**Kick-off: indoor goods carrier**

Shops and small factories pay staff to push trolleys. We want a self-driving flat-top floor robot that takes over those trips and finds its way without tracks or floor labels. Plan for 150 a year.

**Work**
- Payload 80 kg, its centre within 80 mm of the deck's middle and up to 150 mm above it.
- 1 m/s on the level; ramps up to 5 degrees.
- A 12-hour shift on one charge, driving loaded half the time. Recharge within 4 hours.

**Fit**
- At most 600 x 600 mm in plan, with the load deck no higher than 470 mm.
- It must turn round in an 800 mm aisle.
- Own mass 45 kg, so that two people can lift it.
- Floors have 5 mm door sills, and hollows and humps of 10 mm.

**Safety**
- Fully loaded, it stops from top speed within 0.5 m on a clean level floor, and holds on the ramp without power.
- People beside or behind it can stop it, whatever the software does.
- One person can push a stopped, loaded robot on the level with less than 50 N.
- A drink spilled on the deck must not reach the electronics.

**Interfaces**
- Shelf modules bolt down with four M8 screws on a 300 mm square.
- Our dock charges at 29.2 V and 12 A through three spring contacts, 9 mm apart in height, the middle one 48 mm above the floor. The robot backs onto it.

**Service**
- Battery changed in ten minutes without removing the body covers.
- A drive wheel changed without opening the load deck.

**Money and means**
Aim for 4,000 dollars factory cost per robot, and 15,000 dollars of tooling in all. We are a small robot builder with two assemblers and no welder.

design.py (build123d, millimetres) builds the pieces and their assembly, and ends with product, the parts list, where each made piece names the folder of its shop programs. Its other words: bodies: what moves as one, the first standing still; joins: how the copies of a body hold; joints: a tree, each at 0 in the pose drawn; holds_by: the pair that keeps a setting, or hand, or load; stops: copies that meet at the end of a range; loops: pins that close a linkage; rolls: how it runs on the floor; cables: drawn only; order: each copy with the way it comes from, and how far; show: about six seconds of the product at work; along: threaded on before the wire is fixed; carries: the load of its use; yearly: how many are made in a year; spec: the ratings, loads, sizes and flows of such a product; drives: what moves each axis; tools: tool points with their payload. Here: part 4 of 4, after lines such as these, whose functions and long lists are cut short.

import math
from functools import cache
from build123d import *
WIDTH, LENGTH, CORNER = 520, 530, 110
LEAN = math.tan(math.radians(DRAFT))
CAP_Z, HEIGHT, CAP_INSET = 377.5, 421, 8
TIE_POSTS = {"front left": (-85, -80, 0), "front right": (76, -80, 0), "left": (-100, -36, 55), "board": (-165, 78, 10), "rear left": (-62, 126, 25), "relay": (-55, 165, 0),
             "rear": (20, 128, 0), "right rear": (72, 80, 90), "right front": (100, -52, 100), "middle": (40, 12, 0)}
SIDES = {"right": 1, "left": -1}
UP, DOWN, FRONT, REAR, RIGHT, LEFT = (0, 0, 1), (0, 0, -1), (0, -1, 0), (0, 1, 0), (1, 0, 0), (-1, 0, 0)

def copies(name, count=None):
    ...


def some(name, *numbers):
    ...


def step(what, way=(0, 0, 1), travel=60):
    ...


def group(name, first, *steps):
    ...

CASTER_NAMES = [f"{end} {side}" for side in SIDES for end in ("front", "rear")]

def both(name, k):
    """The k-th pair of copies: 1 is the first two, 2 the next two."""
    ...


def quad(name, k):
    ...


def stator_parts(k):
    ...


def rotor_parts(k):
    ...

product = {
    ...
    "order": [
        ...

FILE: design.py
        step("@liner", UP, 70),
        step(copies("Waist screw"), UP, 20),
        group("upper deck", "Upper deck-1", step(copies("Bay grommet", 4), UP, 20)),
        step("@upper deck"),
        step(copies("Upper post", 4), UP, 20),
        *[group(f"shell bracket {k}", f"Shell bracket-{k}", step(f"Ledge nut-{k}", DOWN, 15)) for k in range(1, 5)],
        *[step(f"@shell bracket {k}") for k in range(1, 5)],
        step(copies("Bracket screw"), UP, 15),
        group("lidar", "Lidar bracket-1", step("Lidar-1", DOWN), step(copies("Lidar screw"), UP, 15)),
        step("@lidar"),
        group("fan", "Fan bracket-1", step(copies("Fan nut", 4), FRONT, 15), step("Fan-1", REAR), step(copies("Fan screw"), REAR, 25)),
        step("@fan"),
        step(["Computer-1", "Router-1", "UWB module-1", "Contactor-1", "Motor driver-1", "Brake resistor-1", "Safety relay-1", "Safety converter-1", "Inertial unit-1", "Minus post-1"]),
        step(copies("Bay screw") + copies("IMU screw"), UP, 15),
        step(copies("Standoff", 8), UP, 15),
        step(["Power board-1", "Controller board-1"]),
        step(copies("Board screw"), UP, 15),
        group("control pod", "Control pod-1", step(["Reset button-1", "Charge socket-1", "Dock receiver-1"], REAR), step(copies("Panel nut", 3), FRONT),
              step(["Main switch-1", "Switch key-1"], FRONT), step(["Release switch-1", "Release knob-1"], FRONT), step(copies("Switch nut", 2), REAR)),
        step("@control pod"),
        step(both("Pod screw", 1), UP, 15),
        step(copies("Stop bracket", 2)),
        step(copies("Pod screw")[2:], UP, 15),
        step(copies("Tie post", len(TIE_POSTS)), UP, 15),
        # The harness is laid, plugged and tied now, while both bays are open all round. The motors' leads lie ready in their clips, whose ties are drawn once the motors are plugged.
        step("Upper shell-1", UP, 200),
        step(copies("Ledge screw"), UP, 15),
        *[s for k, way in enumerate((-1, 1), 1) for s in (step(f"Stop button-{k}", (way, 1, 0), 50), step(f"Stop contacts-{k}", (-way, -1, 0), 20))],
        group("camera", "Camera bracket-1", step(["Camera-1", *copies("Camera lens", 3), "Lens ring-1"], FRONT), step(copies("Camera screw"), REAR, 15), step("Camera window-1", FRONT, 15)),
        {"put": ["@camera"], "path": [[0, 32, 0], [0, 0, 190]]},
        step(copies("Camera foot screw"), UP, 15),
        group("load plate", "Load plate-1", step(copies("Insert seal", 4), UP, 15), step(copies("Load insert", 4), UP, 30), step(copies("Insert nut", 4), DOWN, 20)),
        step("@load plate"),
        step(copies("Load plate screw"), UP, 25),
        step("Cap-1"),
        step(copies("Cap screw"), UP, 15),
        # All that follows goes on from below or from the side, and is changed the same way.
        *[step([f"Caster plate-{k}", f"Caster fork-{k}", f"Caster wheel-{k}"], DOWN, 90) for k in range(1, 5)],
        step(copies("Caster screw"), DOWN, 15),
        *[step(stator_parts(k) + rotor_parts(k), DOWN, 170) for k in (1, 2)],
        step(copies("Shaft clamp", 2), DOWN, 70),
        step(copies("Clamp screw"), DOWN, 30),
        step("Skirt-1", DOWN, 80),
        step(copies("Skirt screw"), DOWN, 15),
        step(copies("Skid", 2), DOWN, 15),
        step(copies("Skid screw"), DOWN, 20),
        group("lower shell", "Lower shell-1", step(some("Light bar", 1, 2, 3), (-1, -1, 0), 30), step(some("Light bar", 4, 5, 6), (1, -1, 0), 30),
              step(some("Light strip", 1, 2, 3), (1, 1, 0), 30), step(some("Light strip", 4, 5, 6), (-1, 1, 0), 30), step(["Middle sonar-1", *both("Side sonar", 1)], REAR, 20),
              step(["Shell socket-1", *both("Shell clip", 1)], REAR, 20)),
        group("rear shell", "Rear shell-1", step([*both("Side sonar", 2), "Shell socket-2"], FRONT, 20), step(both("Shell clip", 2), DOWN, 10)),
        step("@lower shell", FRONT, 280),
        step("@rear shell", REAR, 280),
        *[step(quad("Seam screw", k), (s, 0, round(LEAN, 4)), 15) for k, s in enumerate(SIDES.values(), 1)],
        step("Battery-1", REAR, 460),
        group("hatch", "Battery retainer-1", step("Battery hatch-1", REAR, 15), step(copies("Battery buffer", 2), FRONT, 15), step(copies("Retainer screw"), REAR, 15)),
        step("@hatch", REAR, 60),
        step(copies("Hatch screw"), REAR, 15),
    ],
    "show": [
        {"light": True, "seconds": 0.4},
        {"move": {"roll": 600}, "seconds": 2.2},
        {"move": {f"{name} swivel": 180 for name in CASTER_NAMES}, "seconds": 0.8},
        {"move": {"roll": 0}, "seconds": 2.6},
    ],
    "spec": {"size": [WIDTH, LENGTH, HEIGHT], "grams": 45000, "volts": 25.6, "run_hours": 12, "mates": [["Load insert-1", "M8"]]},
}
